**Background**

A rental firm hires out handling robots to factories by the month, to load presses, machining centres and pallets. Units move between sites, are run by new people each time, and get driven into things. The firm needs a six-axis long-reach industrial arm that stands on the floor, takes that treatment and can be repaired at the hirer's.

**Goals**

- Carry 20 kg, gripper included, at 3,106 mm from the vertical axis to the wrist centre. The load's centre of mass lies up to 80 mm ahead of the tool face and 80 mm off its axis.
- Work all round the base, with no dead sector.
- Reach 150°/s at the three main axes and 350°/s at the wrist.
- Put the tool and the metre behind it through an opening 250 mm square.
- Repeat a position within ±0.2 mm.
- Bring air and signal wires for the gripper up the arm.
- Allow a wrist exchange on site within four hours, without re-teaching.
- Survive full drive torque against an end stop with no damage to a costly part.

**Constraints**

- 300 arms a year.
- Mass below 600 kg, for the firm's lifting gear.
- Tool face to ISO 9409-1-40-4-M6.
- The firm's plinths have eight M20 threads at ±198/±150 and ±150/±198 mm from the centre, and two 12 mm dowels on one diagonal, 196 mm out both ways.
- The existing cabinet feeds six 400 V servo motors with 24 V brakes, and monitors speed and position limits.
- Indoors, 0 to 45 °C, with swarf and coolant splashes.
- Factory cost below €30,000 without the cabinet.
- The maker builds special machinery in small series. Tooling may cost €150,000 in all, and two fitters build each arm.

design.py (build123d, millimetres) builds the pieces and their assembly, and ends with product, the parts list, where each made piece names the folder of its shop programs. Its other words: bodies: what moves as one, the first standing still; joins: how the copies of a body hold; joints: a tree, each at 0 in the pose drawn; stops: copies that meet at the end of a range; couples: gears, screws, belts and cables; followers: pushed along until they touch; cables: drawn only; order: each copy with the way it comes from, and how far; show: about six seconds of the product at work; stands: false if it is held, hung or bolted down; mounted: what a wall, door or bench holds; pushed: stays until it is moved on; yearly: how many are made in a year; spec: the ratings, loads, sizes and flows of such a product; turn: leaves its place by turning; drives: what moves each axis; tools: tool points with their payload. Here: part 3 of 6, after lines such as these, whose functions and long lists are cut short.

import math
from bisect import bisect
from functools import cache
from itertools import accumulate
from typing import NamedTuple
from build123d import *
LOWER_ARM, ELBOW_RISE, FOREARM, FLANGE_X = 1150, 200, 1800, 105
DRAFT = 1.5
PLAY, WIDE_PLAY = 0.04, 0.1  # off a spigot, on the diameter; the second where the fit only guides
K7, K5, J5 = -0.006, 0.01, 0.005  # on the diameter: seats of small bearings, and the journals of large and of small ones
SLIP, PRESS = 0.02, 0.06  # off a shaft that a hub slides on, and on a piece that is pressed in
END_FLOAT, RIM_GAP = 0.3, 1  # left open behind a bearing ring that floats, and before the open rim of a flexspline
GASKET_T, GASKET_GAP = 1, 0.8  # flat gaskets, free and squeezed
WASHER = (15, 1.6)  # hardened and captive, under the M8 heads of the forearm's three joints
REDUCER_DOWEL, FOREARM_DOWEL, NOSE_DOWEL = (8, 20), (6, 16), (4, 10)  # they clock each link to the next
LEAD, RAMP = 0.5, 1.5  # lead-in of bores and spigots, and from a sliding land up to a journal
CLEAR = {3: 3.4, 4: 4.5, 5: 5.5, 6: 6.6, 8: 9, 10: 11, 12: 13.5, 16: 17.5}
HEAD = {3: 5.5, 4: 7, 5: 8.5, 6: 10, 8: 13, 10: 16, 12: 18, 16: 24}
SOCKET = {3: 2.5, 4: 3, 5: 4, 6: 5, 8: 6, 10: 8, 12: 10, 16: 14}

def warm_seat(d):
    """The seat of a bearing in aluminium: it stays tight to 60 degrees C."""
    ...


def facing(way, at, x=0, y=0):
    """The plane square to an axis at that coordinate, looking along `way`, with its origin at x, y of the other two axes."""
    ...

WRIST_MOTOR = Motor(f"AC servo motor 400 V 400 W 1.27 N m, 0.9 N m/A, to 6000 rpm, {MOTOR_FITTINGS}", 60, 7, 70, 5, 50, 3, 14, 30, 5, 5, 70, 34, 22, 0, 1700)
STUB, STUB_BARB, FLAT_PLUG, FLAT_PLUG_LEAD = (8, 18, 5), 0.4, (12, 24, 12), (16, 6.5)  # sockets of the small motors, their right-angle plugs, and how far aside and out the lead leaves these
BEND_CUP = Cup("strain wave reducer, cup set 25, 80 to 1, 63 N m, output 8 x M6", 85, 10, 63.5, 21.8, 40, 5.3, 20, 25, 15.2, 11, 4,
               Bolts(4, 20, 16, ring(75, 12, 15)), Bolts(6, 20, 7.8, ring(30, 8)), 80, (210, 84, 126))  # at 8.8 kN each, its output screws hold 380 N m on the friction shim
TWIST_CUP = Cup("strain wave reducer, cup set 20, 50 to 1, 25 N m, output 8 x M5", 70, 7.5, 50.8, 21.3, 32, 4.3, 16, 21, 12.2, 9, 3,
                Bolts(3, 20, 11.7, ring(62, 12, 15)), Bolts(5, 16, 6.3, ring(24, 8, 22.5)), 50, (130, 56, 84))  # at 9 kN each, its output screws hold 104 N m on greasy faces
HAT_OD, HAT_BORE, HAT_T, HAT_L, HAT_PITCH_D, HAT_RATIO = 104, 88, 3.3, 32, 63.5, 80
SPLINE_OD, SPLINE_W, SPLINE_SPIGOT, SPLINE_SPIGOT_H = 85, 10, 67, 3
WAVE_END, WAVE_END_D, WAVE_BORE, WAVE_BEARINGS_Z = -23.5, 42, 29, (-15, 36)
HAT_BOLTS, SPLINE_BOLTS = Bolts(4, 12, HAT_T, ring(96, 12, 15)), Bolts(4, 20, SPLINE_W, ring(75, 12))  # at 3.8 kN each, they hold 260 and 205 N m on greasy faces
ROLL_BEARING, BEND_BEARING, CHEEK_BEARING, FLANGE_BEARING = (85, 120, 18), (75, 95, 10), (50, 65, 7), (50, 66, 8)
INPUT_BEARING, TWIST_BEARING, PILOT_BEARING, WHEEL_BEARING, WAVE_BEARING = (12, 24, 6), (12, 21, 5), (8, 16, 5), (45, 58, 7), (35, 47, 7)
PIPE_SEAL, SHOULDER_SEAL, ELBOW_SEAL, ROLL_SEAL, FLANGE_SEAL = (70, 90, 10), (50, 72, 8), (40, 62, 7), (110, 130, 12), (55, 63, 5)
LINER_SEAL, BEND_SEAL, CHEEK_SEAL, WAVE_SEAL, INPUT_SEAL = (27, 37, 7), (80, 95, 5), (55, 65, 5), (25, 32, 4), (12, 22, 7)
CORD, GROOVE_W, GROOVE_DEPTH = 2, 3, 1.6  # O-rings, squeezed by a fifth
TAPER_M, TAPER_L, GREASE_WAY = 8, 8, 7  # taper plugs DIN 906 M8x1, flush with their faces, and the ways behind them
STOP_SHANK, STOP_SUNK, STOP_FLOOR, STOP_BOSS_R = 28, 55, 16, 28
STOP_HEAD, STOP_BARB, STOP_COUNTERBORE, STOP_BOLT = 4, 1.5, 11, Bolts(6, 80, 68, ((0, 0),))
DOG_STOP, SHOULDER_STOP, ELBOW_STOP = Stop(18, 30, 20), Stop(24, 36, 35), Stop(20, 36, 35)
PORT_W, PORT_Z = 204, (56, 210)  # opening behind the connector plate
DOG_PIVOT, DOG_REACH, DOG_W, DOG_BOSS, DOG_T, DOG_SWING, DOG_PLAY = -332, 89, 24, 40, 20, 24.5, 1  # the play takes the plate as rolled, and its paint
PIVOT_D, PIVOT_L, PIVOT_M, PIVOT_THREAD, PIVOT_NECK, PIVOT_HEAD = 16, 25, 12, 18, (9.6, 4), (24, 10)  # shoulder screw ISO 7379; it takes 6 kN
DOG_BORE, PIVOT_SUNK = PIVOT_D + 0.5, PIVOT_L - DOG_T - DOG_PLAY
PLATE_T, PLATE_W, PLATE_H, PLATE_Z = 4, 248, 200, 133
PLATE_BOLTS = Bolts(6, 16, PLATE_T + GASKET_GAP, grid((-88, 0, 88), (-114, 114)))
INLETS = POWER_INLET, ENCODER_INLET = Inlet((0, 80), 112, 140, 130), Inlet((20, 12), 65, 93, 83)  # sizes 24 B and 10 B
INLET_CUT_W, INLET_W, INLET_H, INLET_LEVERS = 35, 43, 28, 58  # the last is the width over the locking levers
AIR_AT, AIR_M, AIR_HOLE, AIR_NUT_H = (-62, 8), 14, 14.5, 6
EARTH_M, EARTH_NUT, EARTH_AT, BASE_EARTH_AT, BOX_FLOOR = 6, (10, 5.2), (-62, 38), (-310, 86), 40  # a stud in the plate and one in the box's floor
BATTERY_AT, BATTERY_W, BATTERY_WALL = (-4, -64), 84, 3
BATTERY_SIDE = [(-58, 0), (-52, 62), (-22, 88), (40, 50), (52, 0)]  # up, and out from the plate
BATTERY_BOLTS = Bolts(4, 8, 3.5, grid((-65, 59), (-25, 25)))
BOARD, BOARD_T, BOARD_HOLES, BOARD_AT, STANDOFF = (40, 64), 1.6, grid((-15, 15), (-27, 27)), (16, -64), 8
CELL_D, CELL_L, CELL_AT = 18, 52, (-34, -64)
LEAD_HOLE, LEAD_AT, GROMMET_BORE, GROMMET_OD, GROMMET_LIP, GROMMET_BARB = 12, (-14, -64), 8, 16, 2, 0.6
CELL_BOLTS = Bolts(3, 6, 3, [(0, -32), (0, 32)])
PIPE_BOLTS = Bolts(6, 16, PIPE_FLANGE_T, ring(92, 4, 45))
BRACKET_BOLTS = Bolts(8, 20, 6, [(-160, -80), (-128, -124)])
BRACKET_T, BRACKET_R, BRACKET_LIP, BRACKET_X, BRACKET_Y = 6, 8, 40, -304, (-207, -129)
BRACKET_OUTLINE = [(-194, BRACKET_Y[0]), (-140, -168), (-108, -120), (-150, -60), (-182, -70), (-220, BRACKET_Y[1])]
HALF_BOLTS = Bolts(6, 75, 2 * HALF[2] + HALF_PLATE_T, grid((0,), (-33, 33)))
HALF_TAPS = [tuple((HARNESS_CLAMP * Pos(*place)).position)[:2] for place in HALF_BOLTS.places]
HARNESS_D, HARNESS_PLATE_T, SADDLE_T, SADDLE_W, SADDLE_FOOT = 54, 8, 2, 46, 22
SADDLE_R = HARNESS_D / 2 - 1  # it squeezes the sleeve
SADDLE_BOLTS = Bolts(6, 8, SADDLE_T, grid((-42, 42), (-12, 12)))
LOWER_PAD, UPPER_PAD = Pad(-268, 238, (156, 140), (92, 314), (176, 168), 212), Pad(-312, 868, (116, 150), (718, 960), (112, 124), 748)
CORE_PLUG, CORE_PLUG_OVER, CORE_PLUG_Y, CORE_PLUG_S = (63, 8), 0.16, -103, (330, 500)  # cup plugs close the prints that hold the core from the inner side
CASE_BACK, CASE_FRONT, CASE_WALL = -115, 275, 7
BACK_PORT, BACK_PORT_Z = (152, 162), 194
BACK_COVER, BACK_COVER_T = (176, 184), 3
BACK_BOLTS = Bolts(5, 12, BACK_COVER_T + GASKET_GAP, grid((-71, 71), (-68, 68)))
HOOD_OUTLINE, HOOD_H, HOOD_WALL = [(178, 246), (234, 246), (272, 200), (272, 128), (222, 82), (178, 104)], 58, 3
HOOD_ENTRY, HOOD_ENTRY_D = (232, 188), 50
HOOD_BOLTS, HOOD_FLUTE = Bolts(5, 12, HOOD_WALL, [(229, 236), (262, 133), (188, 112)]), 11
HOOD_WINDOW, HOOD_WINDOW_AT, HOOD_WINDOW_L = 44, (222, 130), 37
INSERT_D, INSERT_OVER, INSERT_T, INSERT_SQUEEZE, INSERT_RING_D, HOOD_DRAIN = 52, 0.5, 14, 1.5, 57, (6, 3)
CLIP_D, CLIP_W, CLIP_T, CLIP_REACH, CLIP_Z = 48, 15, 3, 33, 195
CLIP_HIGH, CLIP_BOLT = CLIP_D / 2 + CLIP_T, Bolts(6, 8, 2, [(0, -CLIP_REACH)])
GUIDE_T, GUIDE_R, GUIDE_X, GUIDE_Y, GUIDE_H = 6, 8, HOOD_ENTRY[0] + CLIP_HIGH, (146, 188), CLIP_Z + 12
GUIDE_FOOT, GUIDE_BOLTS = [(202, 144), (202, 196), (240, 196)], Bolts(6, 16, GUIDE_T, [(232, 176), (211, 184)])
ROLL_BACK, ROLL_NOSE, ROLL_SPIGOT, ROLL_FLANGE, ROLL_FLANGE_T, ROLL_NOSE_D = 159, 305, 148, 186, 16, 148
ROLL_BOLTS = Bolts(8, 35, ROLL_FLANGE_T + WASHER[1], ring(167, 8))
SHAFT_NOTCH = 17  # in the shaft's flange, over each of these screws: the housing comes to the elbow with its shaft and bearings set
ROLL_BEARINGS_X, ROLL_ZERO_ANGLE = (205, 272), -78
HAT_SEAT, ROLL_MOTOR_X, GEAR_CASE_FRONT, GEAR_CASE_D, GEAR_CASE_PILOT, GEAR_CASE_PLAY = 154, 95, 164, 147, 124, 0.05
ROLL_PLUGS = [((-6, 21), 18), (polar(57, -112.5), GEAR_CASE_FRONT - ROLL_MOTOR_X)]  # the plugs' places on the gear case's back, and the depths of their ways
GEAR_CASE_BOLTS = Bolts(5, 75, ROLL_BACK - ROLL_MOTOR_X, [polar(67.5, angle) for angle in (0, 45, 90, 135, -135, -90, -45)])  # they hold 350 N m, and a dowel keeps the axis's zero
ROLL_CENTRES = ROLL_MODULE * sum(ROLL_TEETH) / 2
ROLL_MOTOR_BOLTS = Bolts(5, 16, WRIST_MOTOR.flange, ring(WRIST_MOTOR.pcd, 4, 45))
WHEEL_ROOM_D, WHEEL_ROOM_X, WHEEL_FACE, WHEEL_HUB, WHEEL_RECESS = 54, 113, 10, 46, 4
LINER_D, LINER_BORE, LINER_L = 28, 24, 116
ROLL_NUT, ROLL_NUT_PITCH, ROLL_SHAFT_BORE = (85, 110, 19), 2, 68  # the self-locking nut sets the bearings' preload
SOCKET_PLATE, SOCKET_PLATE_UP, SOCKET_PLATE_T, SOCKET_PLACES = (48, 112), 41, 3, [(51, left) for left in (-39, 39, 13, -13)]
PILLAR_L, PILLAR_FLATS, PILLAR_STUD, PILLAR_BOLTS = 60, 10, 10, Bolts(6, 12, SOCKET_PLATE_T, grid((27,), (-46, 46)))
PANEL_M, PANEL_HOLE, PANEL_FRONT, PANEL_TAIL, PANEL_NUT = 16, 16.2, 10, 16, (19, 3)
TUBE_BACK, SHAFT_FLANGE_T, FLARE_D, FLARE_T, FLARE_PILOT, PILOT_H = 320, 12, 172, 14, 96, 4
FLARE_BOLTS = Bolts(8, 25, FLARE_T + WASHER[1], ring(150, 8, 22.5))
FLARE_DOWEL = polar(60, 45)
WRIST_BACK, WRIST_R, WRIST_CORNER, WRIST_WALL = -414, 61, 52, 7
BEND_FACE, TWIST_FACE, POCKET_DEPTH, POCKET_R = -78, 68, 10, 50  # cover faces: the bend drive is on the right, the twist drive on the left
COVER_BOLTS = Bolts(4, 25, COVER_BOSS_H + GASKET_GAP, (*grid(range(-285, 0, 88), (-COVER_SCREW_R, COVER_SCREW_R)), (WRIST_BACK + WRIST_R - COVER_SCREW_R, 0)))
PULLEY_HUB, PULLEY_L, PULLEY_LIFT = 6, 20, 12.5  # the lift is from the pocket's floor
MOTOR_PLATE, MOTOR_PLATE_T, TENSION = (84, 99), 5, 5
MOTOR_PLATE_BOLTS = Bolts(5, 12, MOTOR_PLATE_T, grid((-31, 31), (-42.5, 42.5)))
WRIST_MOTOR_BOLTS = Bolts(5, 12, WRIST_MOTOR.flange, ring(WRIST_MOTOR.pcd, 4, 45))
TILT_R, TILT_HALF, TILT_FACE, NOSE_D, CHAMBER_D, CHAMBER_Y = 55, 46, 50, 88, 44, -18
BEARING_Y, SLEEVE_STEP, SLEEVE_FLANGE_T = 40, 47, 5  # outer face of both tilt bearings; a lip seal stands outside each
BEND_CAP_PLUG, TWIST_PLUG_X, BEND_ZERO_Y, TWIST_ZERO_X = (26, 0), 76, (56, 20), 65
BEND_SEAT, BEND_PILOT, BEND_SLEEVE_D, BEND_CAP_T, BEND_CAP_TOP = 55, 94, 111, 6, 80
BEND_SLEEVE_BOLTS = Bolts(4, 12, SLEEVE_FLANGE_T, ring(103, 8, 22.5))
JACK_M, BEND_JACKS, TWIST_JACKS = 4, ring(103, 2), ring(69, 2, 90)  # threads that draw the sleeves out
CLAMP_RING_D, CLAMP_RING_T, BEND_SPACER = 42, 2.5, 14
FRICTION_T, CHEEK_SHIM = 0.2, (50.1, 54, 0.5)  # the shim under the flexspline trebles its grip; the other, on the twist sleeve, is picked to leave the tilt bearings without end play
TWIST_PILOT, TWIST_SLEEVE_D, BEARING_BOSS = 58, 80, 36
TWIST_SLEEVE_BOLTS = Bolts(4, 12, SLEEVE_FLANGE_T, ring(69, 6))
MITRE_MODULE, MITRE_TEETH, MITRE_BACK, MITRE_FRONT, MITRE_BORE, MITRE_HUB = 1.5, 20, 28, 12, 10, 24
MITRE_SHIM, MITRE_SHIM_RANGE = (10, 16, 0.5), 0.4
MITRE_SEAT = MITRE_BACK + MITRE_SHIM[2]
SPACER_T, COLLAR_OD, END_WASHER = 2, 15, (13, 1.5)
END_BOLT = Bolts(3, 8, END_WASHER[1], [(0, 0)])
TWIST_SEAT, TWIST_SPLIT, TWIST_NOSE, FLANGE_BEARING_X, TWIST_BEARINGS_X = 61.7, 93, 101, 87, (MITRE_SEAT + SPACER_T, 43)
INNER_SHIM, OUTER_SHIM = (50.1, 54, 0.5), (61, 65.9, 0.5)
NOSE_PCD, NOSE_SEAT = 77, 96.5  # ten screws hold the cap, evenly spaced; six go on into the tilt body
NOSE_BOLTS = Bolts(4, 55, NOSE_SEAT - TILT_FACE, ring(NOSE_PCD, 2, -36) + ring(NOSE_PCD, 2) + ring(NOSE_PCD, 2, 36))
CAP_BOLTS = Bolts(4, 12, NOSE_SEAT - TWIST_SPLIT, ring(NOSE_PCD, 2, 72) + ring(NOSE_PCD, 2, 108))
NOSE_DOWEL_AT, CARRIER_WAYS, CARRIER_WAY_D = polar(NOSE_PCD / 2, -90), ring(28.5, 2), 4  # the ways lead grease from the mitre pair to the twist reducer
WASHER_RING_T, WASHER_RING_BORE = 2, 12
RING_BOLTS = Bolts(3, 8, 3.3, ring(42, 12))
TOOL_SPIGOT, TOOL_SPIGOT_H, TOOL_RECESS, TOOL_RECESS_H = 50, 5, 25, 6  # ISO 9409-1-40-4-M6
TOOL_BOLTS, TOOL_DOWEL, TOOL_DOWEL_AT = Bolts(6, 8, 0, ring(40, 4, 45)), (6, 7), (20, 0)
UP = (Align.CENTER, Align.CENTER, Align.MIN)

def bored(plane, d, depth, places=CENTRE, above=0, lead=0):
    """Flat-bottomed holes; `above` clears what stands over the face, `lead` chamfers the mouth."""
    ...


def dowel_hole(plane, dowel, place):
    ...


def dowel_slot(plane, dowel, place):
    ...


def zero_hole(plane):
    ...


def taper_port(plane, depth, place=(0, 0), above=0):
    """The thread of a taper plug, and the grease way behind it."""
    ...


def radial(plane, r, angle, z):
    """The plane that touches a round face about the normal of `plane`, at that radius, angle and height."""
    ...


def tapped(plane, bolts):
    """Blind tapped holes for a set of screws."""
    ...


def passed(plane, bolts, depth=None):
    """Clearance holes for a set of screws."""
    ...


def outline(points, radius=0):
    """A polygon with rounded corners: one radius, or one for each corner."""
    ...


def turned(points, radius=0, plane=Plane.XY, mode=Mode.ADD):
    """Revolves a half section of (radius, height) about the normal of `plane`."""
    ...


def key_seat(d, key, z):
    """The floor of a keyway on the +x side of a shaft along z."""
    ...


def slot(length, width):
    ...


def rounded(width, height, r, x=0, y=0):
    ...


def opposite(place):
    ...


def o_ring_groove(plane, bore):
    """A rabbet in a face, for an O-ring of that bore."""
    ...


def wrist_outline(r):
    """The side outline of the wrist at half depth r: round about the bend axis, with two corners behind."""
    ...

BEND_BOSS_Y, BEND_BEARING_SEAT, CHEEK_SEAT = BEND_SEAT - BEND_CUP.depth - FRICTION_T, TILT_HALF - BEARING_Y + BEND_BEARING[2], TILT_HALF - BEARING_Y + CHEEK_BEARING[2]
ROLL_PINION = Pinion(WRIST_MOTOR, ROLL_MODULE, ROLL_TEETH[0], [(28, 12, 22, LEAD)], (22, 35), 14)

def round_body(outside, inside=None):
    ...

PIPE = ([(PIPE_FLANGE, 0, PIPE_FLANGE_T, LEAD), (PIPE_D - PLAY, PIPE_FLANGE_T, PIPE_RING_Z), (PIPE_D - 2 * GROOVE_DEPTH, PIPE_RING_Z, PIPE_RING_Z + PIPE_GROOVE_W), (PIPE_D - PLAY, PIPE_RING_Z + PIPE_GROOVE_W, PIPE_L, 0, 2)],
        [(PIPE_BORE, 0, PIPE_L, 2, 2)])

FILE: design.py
def make_cable_pipe():
    with BuildPart() as pipe:
        round_body(*PIPE)
        passed(facing("-Z", 0), PIPE_BOLTS)
    return pipe.part


STOP_SCREW_Z = STOP_BOLT.grip - STOP_SUNK


def stop_lands(stop):
    top = stop.length + STOP_HEAD
    return ([(STOP_SHANK - SLIP, -STOP_SUNK, 0, 1), (stop.neck, 0, stop.length), (stop.neck + 2 * STOP_BARB, stop.length, top, 0, STOP_BARB)],
            [(CLEAR[STOP_BOLT.m], -STOP_SUNK, STOP_SCREW_Z), (STOP_COUNTERBORE, STOP_SCREW_Z, top)])


def stop_body(stop):
    with BuildPart() as pin:
        round_body(*stop_lands(stop))
    return pin.part


def make_dog_pin():
    return stop_body(DOG_STOP)


def make_stop_pin():
    return stop_body(SHOULDER_STOP)


def make_elbow_stop_pin():
    return stop_body(ELBOW_STOP)


REAR_BEARING_END, FRONT_BEARING_END = (x + ROLL_BEARING[2] for x in ROLL_BEARINGS_X)
ROLL_HOUSING = ([(ROLL_SPIGOT - 2, ROLL_BACK, CASE_FRONT - 20, 1), (ROLL_SPIGOT - WIDE_PLAY, CASE_FRONT - 20, CASE_FRONT, 0.3), (ROLL_FLANGE, CASE_FRONT, CASE_FRONT + ROLL_FLANGE_T, LEAD, 1), (ROLL_NOSE_D, CASE_FRONT + ROLL_FLANGE_T, ROLL_NOSE, 0, 1)],
                [(GEAR_CASE_PILOT, ROLL_BACK, ROLL_BEARINGS_X[0] - 2, LEAD), (warm_seat(ROLL_BEARING[1]), ROLL_BEARINGS_X[0] - 2, REAR_BEARING_END, LEAD), (ROLL_BEARING[1] - 8, REAR_BEARING_END, ROLL_BEARINGS_X[1]),
                 (warm_seat(ROLL_BEARING[1]), ROLL_BEARINGS_X[1], FRONT_BEARING_END + 1, 0, LEAD), (ROLL_SEAL[1], FRONT_BEARING_END + 1, ROLL_NOSE, 0, 1)])


ROLL_HOUSING_ZERO, ROLL_SHAFT_ZERO = radial(Plane.XY, ROLL_FLANGE / 2, ROLL_ZERO_ANGLE, CASE_FRONT + ROLL_FLANGE_T / 2), radial(Plane.XY, FLARE_D / 2, ROLL_ZERO_ANGLE, TUBE_BACK - SHAFT_FLANGE_T / 2)


def make_roll_housing():
    with BuildPart() as housing:
        round_body(*ROLL_HOUSING)
        passed(facing("+Z", CASE_FRONT + ROLL_FLANGE_T), ROLL_BOLTS)
        tapped(facing("-Z", ROLL_BACK), GEAR_CASE_BOLTS)
        dowel_hole(facing("-Z", ROLL_BACK), FOREARM_DOWEL, GEAR_CASE_BOLTS.dowel)
        bored(facing("+Z", CASE_FRONT + ROLL_FLANGE_T), FOREARM_DOWEL[0], ROLL_FLANGE_T, [ROLL_BOLTS.dowel])
        zero_hole(ROLL_HOUSING_ZERO)
    return housing.part


WHEEL_BEARING_X, WAVE_BEARING_X = (HAT_SEAT + z for z in WAVE_BEARINGS_Z)
SHAFT_BACK, SHAFT_WEB, SHAFT_FLANGE_X = HAT_SEAT + HAT_L, WAVE_BEARING_X + WAVE_BEARING[2] + 3 + LINER_SEAL[2], TUBE_BACK - SHAFT_FLANGE_T
SPIGOT_FLOOR, WAVE_FLOOR = SHAFT_BACK + SPLINE_SPIGOT_H + LEAD, WAVE_BEARING_X + WAVE_BEARING[2] + END_FLOAT
NUT_THREAD_END = ROLL_BEARINGS_X[0] - 2
ROLL_SHAFT = ([(ROLL_BEARING[0], SHAFT_BACK, NUT_THREAD_END, 1.5), (ROLL_BEARING[0] - 3, NUT_THREAD_END, NUT_THREAD_END + 4), (ROLL_BEARING[0] - SLIP, NUT_THREAD_END + 4, ROLL_BEARINGS_X[1] - RAMP),
               (ROLL_BEARING[0] + K5, ROLL_BEARINGS_X[1], FRONT_BEARING_END), (ROLL_BEARING[0] + 11, FRONT_BEARING_END, FRONT_BEARING_END + 1), (ROLL_SEAL[0], FRONT_BEARING_END + 1, SHAFT_FLANGE_X, 1),
               (FLARE_D, SHAFT_FLANGE_X, TUBE_BACK, 1, 1), (FLARE_PILOT - PLAY, TUBE_BACK, TUBE_BACK + PILOT_H, 0, LEAD)],
              [(SPLINE_SPIGOT, SHAFT_BACK, SPIGOT_FLOOR, 0.3), (WAVE_BEARING[1] + SLIP, SPIGOT_FLOOR, WAVE_FLOOR, LEAD), (WAVE_BEARING[1] - 4, WAVE_FLOOR, WAVE_FLOOR + 1),
               (LINER_SEAL[1], WAVE_FLOOR + 1, SHAFT_WEB, LEAD), (ROLL_SHAFT_BORE, SHAFT_WEB, TUBE_BACK + PILOT_H, 0, 1)])


def make_roll_shaft():
    with BuildPart() as shaft:
        round_body(*ROLL_SHAFT)
        tapped(facing("-Z", SHAFT_BACK), SPLINE_BOLTS)
        bored(facing("+Z", TUBE_BACK), FLARE_BOLTS.m, SHAFT_FLANGE_T, FLARE_BOLTS.places)
        bored(facing("+Z", TUBE_BACK), SHAFT_NOTCH, SHAFT_FLANGE_T, ROLL_BOLTS.places)
        dowel_hole(facing("+Z", TUBE_BACK), FOREARM_DOWEL, FLARE_DOWEL)
        zero_hole(ROLL_SHAFT_ZERO)
    return shaft.part


MOTOR_LOBE, MOTOR_LOBE_R = 64, 6

PILLAR_THREADS = PILLAR_BOLTS._replace(length=PILLAR_STUD, grip=0)
GEAR_CASE_BORES = [(HAT_OD, HAT_SEAT, LEAD), (HAT_BORE, HAT_SEAT - 1, 0), (WHEEL_BEARING[1] + SLIP, WHEEL_BEARING_X, LEAD), (WHEEL_ROOM_D, WHEEL_ROOM_X, 0), (LINER_D, ROLL_MOTOR_X, 0)]  # diameter, floor, lead-in


def gear_case_outline():
    with BuildSketch() as plan:
        Circle(GEAR_CASE_D / 2)
        with Locations((-ROLL_CENTRES, 0)):
            RectangleRounded(MOTOR_LOBE, MOTOR_LOBE, MOTOR_LOBE_R)
        fillet([v for v in plan.vertices() if abs(math.hypot(v.X, v.Y) - GEAR_CASE_D / 2) < 0.01 and v.X < 0 and abs(v.Y) > 1], 11)
    return plan.sketch.face()


def make_roll_gear_case():
    back, mouth = facing("-Z", ROLL_MOTOR_X, -ROLL_CENTRES), GEAR_CASE_FRONT
    with BuildPart() as case:
        extrude(Plane.XY.offset(ROLL_MOTOR_X) * gear_case_outline(), ROLL_BACK - ROLL_MOTOR_X)
        round_body([(GEAR_CASE_PILOT - GEAR_CASE_PLAY, ROLL_BACK, GEAR_CASE_FRONT, 0, LEAD)])
        for d, floor, lead in GEAR_CASE_BORES:
            bored(facing("+Z", mouth), d, mouth - floor, lead=lead)
            mouth = floor
        tapped(facing("+Z", HAT_SEAT), HAT_BOLTS)
        dowel_slot(facing("+Z", ROLL_BACK), FOREARM_DOWEL, opposite(GEAR_CASE_BOLTS.dowel))
        bored(back, WRIST_MOTOR.pilot, ROLL_PINION.face[1] + 7)
        o_ring_groove(back, WRIST_MOTOR.pilot)
        tapped(back, ROLL_MOTOR_BOLTS)
        for place, depth in ROLL_PLUGS:
            taper_port(facing("-Z", ROLL_MOTOR_X), depth + 1, place)
        passed(facing("-Z", ROLL_MOTOR_X), GEAR_CASE_BOLTS)
        tapped(facing("-Z", ROLL_MOTOR_X), PILLAR_THREADS)
    return case.part


LINER = ([(LINER_D + PRESS, 0, WHEEL_ROOM_X - ROLL_MOTOR_X, 0.3), (LINER_SEAL[0], WHEEL_ROOM_X - ROLL_MOTOR_X, LINER_L, 0, 0.6)], [(LINER_BORE, 0, LINER_L, LEAD, LEAD)])


def make_roll_liner():
    with BuildPart() as liner:
        round_body(*LINER)
    return liner.part


BEND_FLOOR_Y, TWIST_FLOOR_Y = -BEND_FACE - POCKET_DEPTH, TWIST_FACE - POCKET_DEPTH
BEND_SLEEVE = ([(BEND_BEARING[0] - SLIP, BEARING_Y - BEND_BEARING[2], BEARING_Y, LEAD), (BEND_SEAL[0], BEARING_Y, SLEEVE_STEP, 1), (BEND_PILOT - PLAY, SLEEVE_STEP, BEND_FLOOR_Y, LEAD), (BEND_SLEEVE_D, BEND_FLOOR_Y, BEND_FLOOR_Y + SLEEVE_FLANGE_T, 0, 0.3)],
               [(BEND_CUP.room, BEARING_Y - BEND_BEARING[2], BEND_SEAT), (BEND_CUP.od, BEND_SEAT, BEND_FLOOR_Y + SLEEVE_FLANGE_T, 0, LEAD)])


def make_bend_sleeve():
    with BuildPart() as sleeve:
        round_body(*BEND_SLEEVE)
        passed(facing("+Z", BEND_FLOOR_Y + SLEEVE_FLANGE_T), BEND_SLEEVE_BOLTS)
        bored(facing("+Z", BEND_FLOOR_Y + SLEEVE_FLANGE_T), JACK_M, SLEEVE_FLANGE_T, BEND_JACKS)
        tapped(facing("+Z", BEND_SEAT), BEND_CUP.spline_bolts)
    return sleeve.part


CAP_Y, BEND_BEARING_Y = BEND_SEAT + BEND_CUP.width, BEND_CAP_TOP - 1.5 - INPUT_BEARING[2]
CAP_PLUG_Y, WAVE_SEAL_Y = CAP_Y + RIM_GAP + TAPER_L, BEND_BEARING_Y - 2
BEND_CAP = ([(BEND_CUP.od - PLAY, CAP_Y, CAP_Y + BEND_CAP_T, LEAD), (64, CAP_Y + BEND_CAP_T, CAP_PLUG_Y, 0, LEAD), (40, CAP_PLUG_Y, BEND_CAP_TOP, 0, 1)],
            [(BEND_CUP.room, CAP_Y, CAP_Y + RIM_GAP), (WAVE_SEAL[1], CAP_Y + RIM_GAP, WAVE_SEAL_Y, 0.3), (BEND_CUP.hub + 2, WAVE_SEAL_Y, BEND_BEARING_Y - 1), (INPUT_BEARING[1] + K7, BEND_BEARING_Y - 1, BEND_CAP_TOP - 1.5, LEAD),
             (INPUT_BEARING[1] - 3, BEND_CAP_TOP - 1.5, BEND_CAP_TOP)])


def make_bend_cap():
    with BuildPart() as cap:
        round_body(*BEND_CAP)
        passed(facing("+Z", CAP_Y + BEND_CAP_T), BEND_CUP.spline_bolts, BEND_CAP_T)
        bored(facing("+Z", CAP_PLUG_Y), TAPER_M, TAPER_L, [BEND_CAP_PLUG])
    return cap.part


CLAMP_Y = BEND_BOSS_Y + FRICTION_T + BEND_CUP.boss_t
PILOT_FLOOR = CLAMP_Y + CLAMP_RING_T - PILOT_BEARING[2] - END_FLOAT
CLAMP_RING = ([(BEND_CUP.bore - PLAY, BEND_BOSS_Y - 3, CLAMP_Y, LEAD), (CLAMP_RING_D, CLAMP_Y, CLAMP_Y + CLAMP_RING_T, 0.3)],
              [(PILOT_BEARING[1] - 2, BEND_BOSS_Y - 3, PILOT_FLOOR), (PILOT_BEARING[1] + SLIP, PILOT_FLOOR, CLAMP_Y + CLAMP_RING_T, 0, 0.3)])


def make_bend_clamp_ring():
    with BuildPart() as clamp:
        round_body(*CLAMP_RING)
        passed(facing("+Z", CLAMP_Y + CLAMP_RING_T), BEND_CUP.boss_bolts, CLAMP_RING_T)
    return clamp.part


TWIST_PULLEY_Y, BEND_PULLEY_Y = TWIST_FLOOR_Y + PULLEY_LIFT, BEND_FLOOR_Y + PULLEY_LIFT
CHEEK_BEARINGS_Y = (MITRE_SEAT + SPACER_T, TWIST_PULLEY_Y - SPACER_T - INPUT_BEARING[2])
INPUT_SEAL_Y, CHEEK_SHIM_Y = CHEEK_BEARINGS_Y[0] + INPUT_BEARING[2] + INPUT_SEAL[2] + 0.5, BEARING_Y + CHEEK_SHIM[2]
TWIST_SLEEVE = ([(BEARING_BOSS, CHEEK_BEARINGS_Y[0], BEARING_Y - CHEEK_BEARING[2], LEAD), (CHEEK_BEARING[0] - SLIP, BEARING_Y - CHEEK_BEARING[2], CHEEK_SHIM_Y, LEAD), (CHEEK_SEAL[0], CHEEK_SHIM_Y, SLEEVE_STEP, LEAD), (TWIST_PILOT - PLAY, SLEEVE_STEP, TWIST_FLOOR_Y, LEAD),
                 (TWIST_SLEEVE_D, TWIST_FLOOR_Y, TWIST_FLOOR_Y + SLEEVE_FLANGE_T, 0, LEAD), (BEARING_BOSS, TWIST_FLOOR_Y + SLEEVE_FLANGE_T, TWIST_PULLEY_Y - SPACER_T, 0, LEAD)],
                [(INPUT_BEARING[1] + K7, CHEEK_BEARINGS_Y[0], CHEEK_BEARINGS_Y[0] + INPUT_BEARING[2], 0.3), (INPUT_SEAL[1], CHEEK_BEARINGS_Y[0] + INPUT_BEARING[2], INPUT_SEAL_Y, 0.3),
                 (INPUT_SEAL[1] - 3, INPUT_SEAL_Y, CHEEK_BEARINGS_Y[1]), (INPUT_BEARING[1] + K7, CHEEK_BEARINGS_Y[1], TWIST_PULLEY_Y - SPACER_T, 0, 0.3)])


def make_twist_sleeve():
    with BuildPart() as sleeve:
        round_body(*TWIST_SLEEVE)
        passed(facing("+Z", TWIST_FLOOR_Y + SLEEVE_FLANGE_T), TWIST_SLEEVE_BOLTS)
        bored(facing("+Z", TWIST_FLOOR_Y + SLEEVE_FLANGE_T), JACK_M, SLEEVE_FLANGE_T, TWIST_JACKS)
    return sleeve.part


CARRIER_TOP, COUNTERSINK = TWIST_SEAT - TWIST_CUP.width, 6.8
TWIST_CARRIER = ([(BEARING_BOSS - PLAY, TWIST_BEARINGS_X[0], TILT_FACE, LEAD), (TWIST_CUP.od - PLAY, TILT_FACE, CARRIER_TOP, 0, 0.3)],
                 [(TWIST_BEARING[1] + K7, TWIST_BEARINGS_X[0], TWIST_BEARINGS_X[0] + TWIST_BEARING[2], 0.3), (TWIST_BEARING[1] - 2.5, TWIST_BEARINGS_X[0] + TWIST_BEARING[2], TWIST_BEARINGS_X[1]),
                  (TWIST_BEARING[1] + K7, TWIST_BEARINGS_X[1], TWIST_BEARINGS_X[1] + TWIST_BEARING[2], 0, 0.3), (TWIST_CUP.hub + 2, TWIST_BEARINGS_X[1] + TWIST_BEARING[2], CARRIER_TOP - RIM_GAP),
                  (TWIST_CUP.room, CARRIER_TOP - RIM_GAP, CARRIER_TOP)])


def make_twist_carrier():
    with BuildPart() as carrier:
        round_body(*TWIST_CARRIER)
        with Locations(facing("-Z", TILT_FACE)), Locations(*TWIST_CUP.spline_bolts.places):
            CounterSinkHole(CLEAR[3] / 2, COUNTERSINK / 2, CARRIER_TOP - TILT_FACE, 90)
        bored(facing("-Z", TWIST_BEARINGS_X[0]), CARRIER_WAY_D, CARRIER_TOP - TWIST_BEARINGS_X[0], CARRIER_WAYS)
    return carrier.part


FLANGE_BEARING_END = FLANGE_BEARING_X + FLANGE_BEARING[2]
OUTER_SHOULDER, INNER_SHOULDER = FLANGE_BEARING_X - OUTER_SHIM[2], FLANGE_BEARING_END + INNER_SHIM[2]
TWIST_PORT, TWIST_ZERO = (radial(Plane.XY, NOSE_D / 2, -90, x) for x in (TWIST_PLUG_X, TWIST_ZERO_X))
TWIST_HOUSING = ([(NOSE_D, TILT_FACE, TWIST_SPLIT, LEAD, LEAD)],
                 [(TWIST_CUP.od, TILT_FACE, TWIST_SEAT, LEAD), (54, TWIST_SEAT, FLANGE_BEARING_X - 4), (FLANGE_BEARING[1] - 5, FLANGE_BEARING_X - 4, OUTER_SHOULDER), (FLANGE_BEARING[1], OUTER_SHOULDER, TWIST_SPLIT, 0, 0.3)])


def make_twist_housing():
    with BuildPart() as housing:
        round_body(*TWIST_HOUSING)
        passed(facing("+Z", TWIST_SPLIT), NOSE_BOLTS, TWIST_SPLIT - TILT_FACE)
        tapped(facing("+Z", TWIST_SPLIT), CAP_BOLTS)
        tapped(facing("-Z", TWIST_SEAT), TWIST_CUP.spline_bolts)
        dowel_hole(facing("-Z", TILT_FACE), NOSE_DOWEL, opposite(NOSE_DOWEL_AT))
        taper_port(TWIST_PORT, NOSE_D / 4)
        zero_hole(TWIST_ZERO)  # the gauge's other pin enters the tool flange's dowel hole
    return housing.part


TWIST_CAP = ([(NOSE_D, TWIST_SPLIT, TWIST_NOSE, LEAD, 1)],
             [(FLANGE_BEARING[1] + PLAY, TWIST_SPLIT, FLANGE_BEARING_END, 0.3), (FLANGE_BEARING[1] - 5, FLANGE_BEARING_END, TWIST_NOSE - FLANGE_SEAL[2]), (FLANGE_SEAL[1], TWIST_NOSE - FLANGE_SEAL[2], TWIST_NOSE, 0, 0.3)])
NOSE_COUNTERBORE = 7.5


def make_twist_cap():
    with BuildPart() as cap:
        round_body(*TWIST_CAP)
        with Locations(facing("+Z", TWIST_NOSE)), Locations(*NOSE_BOLTS.places, *CAP_BOLTS.places):
            CounterBoreHole(CLEAR[NOSE_BOLTS.m] / 2, NOSE_COUNTERBORE / 2, TWIST_NOSE - NOSE_SEAT)
    return cap.part


CUP_END, RING_BACK = TWIST_SEAT + TWIST_CUP.depth, FLANGE_BEARING_X - RING_BOLTS.grip
TWIST_RING = ([(FLANGE_SEAL[0], RING_BACK, FLANGE_BEARING_X, 0.3)], [(TWIST_CUP.boss + WIDE_PLAY, RING_BACK, FLANGE_BEARING_X, 0, 0.3)])


def make_twist_ring():
    with BuildPart() as retainer:
        round_body(*TWIST_RING)
        with Locations(facing("-Z", RING_BACK)), Locations(*RING_BOLTS.places):
            CounterSinkHole(CLEAR[RING_BOLTS.m] / 2, COUNTERSINK / 2, RING_BOLTS.grip, 90)
    return retainer.part


TOOL_FLANGE = ([(TWIST_CUP.bore - PLAY, CUP_END - 4, CUP_END, LEAD), (TWIST_CUP.boss, CUP_END, FLANGE_BEARING_X), (FLANGE_BEARING[0], FLANGE_BEARING_X, INNER_SHOULDER, 0.3),
                (FLANGE_SEAL[0], INNER_SHOULDER, FLANGE_X - TOOL_SPIGOT_H, 0, LEAD), (TOOL_SPIGOT, FLANGE_X - TOOL_SPIGOT_H, FLANGE_X, 0, LEAD)], None)


def make_tool_flange():
    face = facing("+Z", FLANGE_X)
    with BuildPart() as flange:
        round_body(*TOOL_FLANGE)
        bored(face, TOOL_RECESS, TOOL_RECESS_H, lead=LEAD)
        tapped(face, TOOL_BOLTS)
        bored(face, *TOOL_DOWEL, [TOOL_DOWEL_AT])
        tapped(facing("-Z", CUP_END), TWIST_CUP.boss_bolts)
        tapped(facing("-Z", FLANGE_BEARING_X), RING_BOLTS)
    return flange.part


class Shaft(NamedTuple):
    """A wrist shaft: its lands, its keys as (land's diameter, width, length, middle), and the ends that are tapped."""

    lands: list
    keys: list
    tapped_ends: tuple


WAVE_TOP, TWIST_WAVE_TOP = BEND_SEAT + BEND_CUP.hub_top, TWIST_SEAT - TWIST_CUP.hub_top
SHORT = 0.3  # a shaft ends inside the hub that its end screw clamps
MITRE_END = MITRE_FRONT + MITRE_SHIM_RANGE + SHORT
BEND_SHAFT = Shaft([(PILOT_BEARING[0] + J5, BEND_SEAT - BEND_SPACER - PILOT_BEARING[2], BEND_SEAT + SHORT, LEAD), (BEND_CUP.shaft - SLIP, BEND_SEAT + SHORT, WAVE_TOP, 0.3), (COLLAR_OD, WAVE_TOP, BEND_BEARING_Y),
                    (INPUT_BEARING[0] + J5, BEND_BEARING_Y, BEND_PULLEY_Y - SPACER_T), (INPUT_BEARING[0] - SLIP, BEND_PULLEY_Y - SPACER_T + RAMP, BEND_PULLEY_Y + PULLEY_L - 1, 0, LEAD)],
                   [(BEND_CUP.shaft, 4, 12, BEND_SEAT + 7.5), (INPUT_BEARING[0], 4, 12, BEND_PULLEY_Y + 6)], ())
CHEEK_SHAFT = Shaft([(MITRE_BORE - SLIP, MITRE_END, MITRE_SEAT, LEAD), (COLLAR_OD, MITRE_SEAT, CHEEK_BEARINGS_Y[0]), (INPUT_BEARING[0] + J5, CHEEK_BEARINGS_Y[0], TWIST_PULLEY_Y - SPACER_T),
                     (INPUT_BEARING[0] - SLIP, TWIST_PULLEY_Y - SPACER_T + RAMP, TWIST_PULLEY_Y + PULLEY_L - 1, 0, LEAD)], [(MITRE_BORE, 3, 10, MITRE_BACK - 7), (INPUT_BEARING[0], 4, 12, TWIST_PULLEY_Y + 6)], ("-Z",))
TWIST_SHAFT = Shaft([(MITRE_BORE - SLIP, MITRE_END, MITRE_SEAT + SHORT, LEAD), (TWIST_BEARING[0] + J5, MITRE_SEAT + SHORT, TWIST_BEARINGS_X[1] + TWIST_BEARING[2], 0.3), (COLLAR_OD - 0.5, TWIST_BEARINGS_X[1] + TWIST_BEARING[2], TWIST_WAVE_TOP),
                     (TWIST_CUP.shaft - SLIP, TWIST_WAVE_TOP, TWIST_SEAT - SHORT, 0, LEAD)], [(MITRE_BORE, 3, 10, MITRE_BACK - 7), (TWIST_CUP.shaft, 3, 10, TWIST_WAVE_TOP + 5.8)], ("-Z", "+Z"))
TWIST_SPACER = TWIST_BEARINGS_X[1] - TWIST_BEARINGS_X[0] - TWIST_BEARING[2]  # between the inner rings, so that the end screw doesn't load the balls


def shaft_body(shaft):
    with BuildPart() as body:
        round_body(shaft.lands)
        for d, key, length, z in shaft.keys:
            extrude(key_seat(d, key, z) * slot(length, key), key, mode=Mode.SUBTRACT)
        for way in shaft.tapped_ends:
            tapped(facing(way, shaft.lands[0][1] if way == "-Z" else shaft.lands[-1][2]), END_BOLT)
    return body.part


def make_bend_shaft():
    return shaft_body(BEND_SHAFT)


def make_cheek_shaft():
    return shaft_body(CHEEK_SHAFT)


def make_twist_shaft():
    return shaft_body(TWIST_SHAFT)


# ================================================================ sheet and moulded pieces
def shifted(places, by):
    return [(x + by[0], y + by[1]) for x, y in places]


STANDOFF_D = 4.2
PLATE_OUTLINE, BACK_OUTLINE = rounded(PLATE_H, PLATE_W, 8), rounded(BACK_COVER[1], BACK_COVER[0], 42)
PLATE_TAPS = [(inlet.bolts.m, shifted(inlet.bolts.places, inlet.at)) for inlet in INLETS] + [(BATTERY_BOLTS.m, shifted(BATTERY_BOLTS.places, BATTERY_AT)), (CELL_BOLTS.m, shifted(CELL_BOLTS.places, CELL_AT)), (EARTH_M, [EARTH_AT])]


def make_connector_plate():
    top = facing("+Z", PLATE_T)
    with BuildPart() as plate:
        extrude(PLATE_OUTLINE, PLATE_T)
        for inlet in INLETS:
            extrude(rounded(inlet.cut, INLET_CUT_W, 3, *inlet.at), PLATE_T, mode=Mode.SUBTRACT)
        passed(top, PLATE_BOLTS)
        for d, places in PLATE_TAPS + [(AIR_HOLE, [AIR_AT]), (LEAD_HOLE, [LEAD_AT]), (STANDOFF_D, shifted(BOARD_HOLES, BOARD_AT))]:
            bored(top, d, PLATE_T, places)
    return plate.part


def make_back_cover():
    with BuildPart() as cover:
        extrude(BACK_OUTLINE, BACK_COVER_T)
        passed(facing("+Z", BACK_COVER_T), BACK_BOLTS)
    return cover.part


def flat_gasket(outside, window, bolts):
    with BuildPart() as gasket:
        extrude(outside - window, GASKET_T)
        passed(facing("+Z", GASKET_T), bolts)
    return gasket.part


def make_connector_gasket():
    return flat_gasket(PLATE_OUTLINE, rounded(PORT_Z[1] - PORT_Z[0], PORT_W, 12), PLATE_BOLTS)


def make_back_gasket():
    return flat_gasket(BACK_OUTLINE, rounded(BACK_PORT[1], BACK_PORT[0], 52), BACK_BOLTS)


def make_wrist_gasket():
    return flat_gasket(wrist_outline(WRIST_R), wrist_outline(POCKET_R), COVER_BOLTS)


def make_stop_dog():
    with BuildPart() as dog:
        with BuildSketch() as plan:
            Circle(DOG_BOSS / 2)
            SlotCenterPoint((DOG_REACH / 2, 0), (DOG_REACH, 0), DOG_W)
            fillet([v for v in plan.vertices() if 0 < v.X < DOG_BOSS / 2], DOG_W / 2)
        extrude(amount=DOG_T)
        Hole(DOG_BORE / 2)
    return dog.part


def saddle_places(pad):
    return shifted(SADDLE_BOLTS.places, (0, pad.saddle - pad.s))


def plate_outline(pad):
    (low, high), (first, last) = (s - pad.s for s in pad.ends), pad.widths
    return outline([(-first / 2, low), (first / 2, low), (last / 2, high), (-last / 2, high)], 6)


def harness_plate(pad):
    top = facing("+Z", HARNESS_PLATE_T)
    with BuildPart() as plate:
        extrude(plate_outline(pad), HARNESS_PLATE_T)
        passed(top, pad.bolts)
        bored(top, SADDLE_BOLTS.m, HARNESS_PLATE_T, saddle_places(pad))
    return plate.part


def make_lower_harness_plate():
    return harness_plate(LOWER_PAD)


def make_upper_harness_plate():
    return harness_plate(UPPER_PAD)


def make_harness_saddle():
    r, t = SADDLE_R, SADDLE_T
    with BuildPart() as saddle:
        with BuildSketch(Plane.XZ):
            with BuildLine():
                FilletPolyline((r + t + t + SADDLE_FOOT, t / 2), (r + t / 2, t / 2), (r + t / 2, r), radius=1.5 * t)
                ThreePointArc((r + t / 2, r), (0, 2 * r + t / 2), (-r - t / 2, r))
                FilletPolyline((-r - t / 2, r), (-r - t / 2, t / 2), (-r - t - t - SADDLE_FOOT, t / 2), radius=1.5 * t)
            trace(line_width=t)
        extrude(amount=SADDLE_W / 2, both=True)
        passed(facing("+Z", t), SADDLE_BOLTS)
    return saddle.part


def make_harness_bracket():
    t, r, (near, far) = BRACKET_T, BRACKET_R, BRACKET_Y
    heel = BRACKET_X + t + r
    with BuildPart() as bracket:
        extrude(outline([(heel, near), *BRACKET_OUTLINE, (heel, far)], [0, *[10] * len(BRACKET_OUTLINE), 0]), t)
        lip = outline([(heel + 1, 0), (heel + 1, t), (BRACKET_X + t, t), (BRACKET_X + t, BRACKET_LIP), (BRACKET_X, BRACKET_LIP), (BRACKET_X, 0)], [0, 0, r, 0, 0, r + t])
        extrude(facing("-Y", far) * lip, far - near)
        passed(facing("+Z", t), BRACKET_BOLTS)
        bored(facing("+Z", t), HALF_BOLTS.m, t, HALF_TAPS)
    return bracket.part


GUIDE_HEEL, GUIDE_TOE, GUIDE_FACE = GUIDE_X - GUIDE_R, GUIDE_X - GUIDE_R - 2, facing("-X", GUIDE_X, HOOD_ENTRY[1], CLIP_Z)


def guide_foot():
    near, far = GUIDE_Y
    with BuildSketch() as foot:
        add(outline([(GUIDE_TOE, near), (HOOD_WINDOW_AT[0], near), *GUIDE_FOOT, (GUIDE_TOE, far)], [0, 0, 0, 6, 6, 0]))
        with Locations(HOOD_WINDOW_AT):
            Circle(INSERT_RING_D / 2)
            Circle(HOOD_WINDOW / 2, mode=Mode.SUBTRACT)
    return foot.sketch.face()


def make_harness_guide():
    t, r, (near, far), back = GUIDE_T, GUIDE_R, GUIDE_Y, GUIDE_X + GUIDE_T
    with BuildPart() as guide:
        extrude(guide_foot(), t)
        upright = outline([(GUIDE_TOE, 0), (back, 0), (back, GUIDE_H), (GUIDE_X, GUIDE_H), (GUIDE_X, t), (GUIDE_TOE, t)], [0, r + t, 0, 0, r, 0])
        extrude(facing("-Y", far) * upright, far - near)
        passed(facing("+Z", t), GUIDE_BOLTS)
        bored(GUIDE_FACE, CLIP_BOLT.m, t, CLIP_BOLT.places)
    return guide.part


def make_motor_plate():
    top = facing("+Z", MOTOR_PLATE_T)
    with BuildPart() as plate:
        extrude(rounded(*MOTOR_PLATE, 3), MOTOR_PLATE_T)
        bored(top, WRIST_MOTOR.pilot + 0.2, MOTOR_PLATE_T)
        bored(top, WRIST_MOTOR_BOLTS.m, MOTOR_PLATE_T, WRIST_MOTOR_BOLTS.places)
        for place in MOTOR_PLATE_BOLTS.places:  # slots to tension the belt
            extrude(Pos(*place) * slot(CLEAR[MOTOR_PLATE_BOLTS.m] + TENSION, CLEAR[MOTOR_PLATE_BOLTS.m]), MOTOR_PLATE_T, mode=Mode.SUBTRACT)
    return plate.part


def make_socket_plate():
    top = facing("+Z", SOCKET_PLATE_T)
    with BuildPart() as plate:
        extrude(rounded(*SOCKET_PLATE, 10, SOCKET_PLATE_UP), SOCKET_PLATE_T)
        bored(top, PANEL_HOLE, SOCKET_PLATE_T, SOCKET_PLACES)
        passed(top, PILLAR_BOLTS)
    return plate.part


def make_washer_ring():
    with BuildPart() as washer:
        round_body([(TWIST_CUP.boss, 0, WASHER_RING_T)], [(WASHER_RING_BORE, 0, WASHER_RING_T)])
        passed(facing("+Z", WASHER_RING_T), TWIST_CUP.boss_bolts, WASHER_RING_T)
    return washer.part


def hood_shell(inset):
    """The hood as a solid, or the room in it; three flutes let the screws down to its foot."""
    middle = sum((Vector(*p) for p in HOOD_OUTLINE), Vector()) / len(HOOD_OUTLINE)
    with BuildPart() as shell:
        with BuildSketch():
            add(outline(HOOD_OUTLINE, 14))
            offset(amount=-inset)
        extrude(amount=HOOD_H - inset, taper=DRAFT)
        fillet(shell.faces().sort_by(Axis.Z)[-1].edges(), 9 - inset)
        for x, y in HOOD_BOLTS.places:
            flute = Pos(x, y, HOOD_BOLTS.grip - inset) * Rot(0, 0, math.degrees(math.atan2(y - middle.Y, x - middle.X))) * Pos(10, 0) * slot(20 + HOOD_FLUTE + 2 * inset, HOOD_FLUTE + 2 * inset)
            extrude(flute, HOOD_H, taper=-DRAFT, mode=Mode.SUBTRACT)
    return shell.part


def make_harness_hood():
    with BuildPart() as hood:
        add(hood_shell(0))
        add(hood_shell(HOOD_WALL), mode=Mode.SUBTRACT)
        passed(facing("+Z", HOOD_BOLTS.grip), HOOD_BOLTS)
        with BuildSketch(Plane.XY.offset(HOOD_H - 12)):
            with Locations(HOOD_ENTRY):
                Circle(HOOD_ENTRY_D / 2 + 0.5)
            add(rounded(GUIDE_T + 8, GUIDE_Y[1] - GUIDE_Y[0] + 4, 2, GUIDE_X + GUIDE_T / 2 - 2.5, sum(GUIDE_Y) / 2))
        extrude(amount=13, taper=DRAFT, mode=Mode.SUBTRACT)
        extrude(rounded(HOOD_DRAIN[0], 30, 0, *min(HOOD_OUTLINE, key=lambda corner: corner[1])), HOOD_DRAIN[1], taper=DRAFT, mode=Mode.SUBTRACT)
    return hood.part


def battery_shell(inset):
    """The battery cover as a solid, or the room in it."""
    high, half = max(z for _, z in BATTERY_SIDE), BATTERY_W / 2
    top = half - high * math.tan(math.radians(DRAFT))
    with BuildPart() as shell:
        extrude(Plane.XZ * outline(BATTERY_SIDE, [0, 14, 14, 14, 0]), half + 1, both=True)
        extrude(Plane.YZ * outline([(-half, 0), (half, 0), (top, high), (-top, high)]), 100, both=True, mode=Mode.INTERSECT)
        fillet([e for e in shell.edges() if abs(e.center().Y) > top - 1 and e.center().Z > 1], 6)
        if inset:
            solid = shell.part
            offset(amount=-inset, openings=shell.faces().sort_by(Axis.Z)[0])
            return solid - shell.part
        for x, y in BATTERY_BOLTS.places:
            loft([Pos(x - math.copysign(1.5, x), y, z) * rounded(15 - less, 14 - less, 3) for z, less in ((0, 0), (BATTERY_BOLTS.grip, 0.3))], ruled=True)
    return shell.part


def make_battery_cover():
    with BuildPart() as cover:
        add(battery_shell(0))
        add(battery_shell(BATTERY_WALL), mode=Mode.SUBTRACT)
        passed(facing("+Z", BATTERY_BOLTS.grip), BATTERY_BOLTS)
    return cover.part


def make_battery_board():
    with BuildPart() as board:
        Box(*BOARD, BOARD_T, align=UP)
        bored(facing("+Z", BOARD_T), 3.2, BOARD_T, BOARD_HOLES)
    return board.part

# ================================================================ bought parts, to their catalogue sizes
@cache
def cap_screw(m, length):
    with BuildPart() as screw:
        round_body([(m, -length, 0, min(0.12 * m, 0.6)), (HEAD[m], 0, m, 0, 0.1 * m)])
        with BuildSketch(Plane.XY.offset(m)):
            RegularPolygon(SOCKET[m] / 2, 6, major_radius=False)
        extrude(amount=-0.55 * m, mode=Mode.SUBTRACT)
    return screw.part


@cache
def washered_screw(m, length):
    # Its captive washer is drawn as one with it
    with BuildPart() as screw:
        add(cap_screw(m, length))
        round_body([(WASHER[0], -WASHER[1], 0)])
    return screw.part


@cache
def dowel_pin(d, length):
    with BuildPart() as pin:
        round_body([(d, 0, length, 0.1 * d, 0.1 * d)])
    return pin.part


def make_dog_pivot():
    with BuildPart() as screw:
        round_body([(PIVOT_M, -PIVOT_THREAD, -PIVOT_NECK[1], 1), (PIVOT_NECK[0], -PIVOT_NECK[1], 0), (PIVOT_D - SLIP, 0, PIVOT_L), (PIVOT_HEAD[0], PIVOT_L, PIVOT_L + PIVOT_HEAD[1], 0, 1)])
        with BuildSketch(Plane.XY.offset(PIVOT_L + PIVOT_HEAD[1])):
            RegularPolygon(PIVOT_D / 4, 6, major_radius=False)
        extrude(amount=-0.55 * PIVOT_M, mode=Mode.SUBTRACT)
    return screw.part


def make_core_plug():
    d, height = CORE_PLUG[0] + CORE_PLUG_OVER, CORE_PLUG[1]
    with BuildPart() as cup:
        turned([(0, -height), (d / 2, -height), (d / 2, 0), (d / 2 - 2, 0), (d / 2 - 2, 2 - height), (0, 2 - height)], [0, 2.5, 0, 0, 0.5, 0])
    return cup.part


@cache
def countersunk_screw(m, length):
    with BuildPart() as screw:
        turned([(0, -length), (0.4 * m, -length), (m / 2, 0.1 * m - length), (m / 2, -0.62 * m), (1.12 * m, 0), (0, 0)])
        with BuildSketch():
            RegularPolygon(m / 3, 6, major_radius=False)
        extrude(amount=-0.45 * m, mode=Mode.SUBTRACT)
    return screw.part


def plug_body(m, length, collar, collar_h, socket):
    with BuildPart() as plug:
        round_body([(m, -length, 0, 0.1 * m)] + ([(collar, 0, collar_h, 0, 0.1 * collar_h)] if collar else []))
        if socket:
            with BuildSketch(Plane.XY.offset(collar_h)):
                RegularPolygon(socket / 2, 6, major_radius=False)
            extrude(amount=-length / 2, mode=Mode.SUBTRACT)
    return plug.part


@cache
def ring_body(bore, outside, width):
    with BuildPart() as sleeve:
        round_body([(outside, 0, width)], [(bore, 0, width)])
    return sleeve.part


@cache
def bearing_rings(size):
    """Inner ring, and outer ring with the rolling elements and seals."""
    d, od, w = size
    land, ball = d / 2 + 0.16 * (od - d), min(0.25 * w, 0.14 * (od - d))
    with BuildPart() as inner:
        turned([(d / 2, 0), (land, 0), (land, w / 2 - ball), (land - 0.4 * ball, w / 2), (land, w / 2 + ball), (land, w), (d / 2, w)])
    with BuildPart() as outer:
        rim, gap = od / 2 - 0.16 * (od - d), land + 0.06
        turned([(rim, 0), (od / 2, 0), (od / 2, w), (rim, w), (rim, w - 0.3), (gap, w - 0.3), (gap, w / 2 + ball), (gap - 0.4 * ball, w / 2), (gap, w / 2 - ball), (gap, 0.3), (rim, 0.3)])
    return inner.part, outer.part


@cache
def lip_seal(size):
    """The air side is z = 0."""
    r, h, w = size[0] / 2, (size[1] - size[0]) / 2, size[2]
    with BuildPart() as seal:
        turned([(r + a * h, b * w) for a, b in [(0.93, 0), (1, 0.1), (1, 0.9), (0.93, 1), (0.76, 1), (0.72, 0.28), (0.34, 0.28), (0.34, 0.9), (0.22, 0.95), (0, 0.72), (0.18, 0.28), (0.2, 0)]])
    return seal.part


def o_ring(bore):
    with BuildPart() as cord:
        Torus((bore + CORD) / 2, CORD / 2)
    return cord.part


@cache
def parallel_key(width, length):
    with BuildPart() as key:
        extrude(slot(length, width), width)
    return key.part


def motor_outline(motor):
    """The square body, relieved at the corners for the screws."""
    half, notch = motor.side / 2, motor.pcd / 2 * math.sqrt(0.5) - HEAD[motor.m] / 2 - 2
    quarter = [(half, -notch), (half, notch), (notch, notch)]
    return outline([(x * c - y * s, x * s + y * c) for c, s in ((1, 0), (0, 1), (-1, 0), (0, -1)) for x, y in quarter], [motor.side / 40, motor.side / 40, motor.side / 16] * 4)


def socket_planes(motor):
    """Where the power and the encoder plug seat."""
    return facing("+X", motor.side / 2 + 6, 0, 0.16 * motor.side - motor.stator), facing("+X", 0.36 * motor.side + 4, 0, -motor.stator - motor.brake - motor.encoder / 2)


def stub(plane, mode=Mode.ADD):
    """The stub of a small motor's socket: one corner is rounded as a key, and each end has a barb for the plug's latch."""
    x, y, high = STUB[0] / 2, STUB[1] / 2, STUB[2]
    extrude(plane * outline([(-x, -y), (x, -y), (x, y), (-x, y)], [0.5, 0.5, 2.5, 0.5]), high, mode=mode)
    barbs = outline([(-y - STUB_BARB, high - 2), (y + STUB_BARB, high - 2), (y, high), (-y, high)])
    extrude(plane.location * (Plane.YZ * barbs), 1.2, both=True, mode=mode)
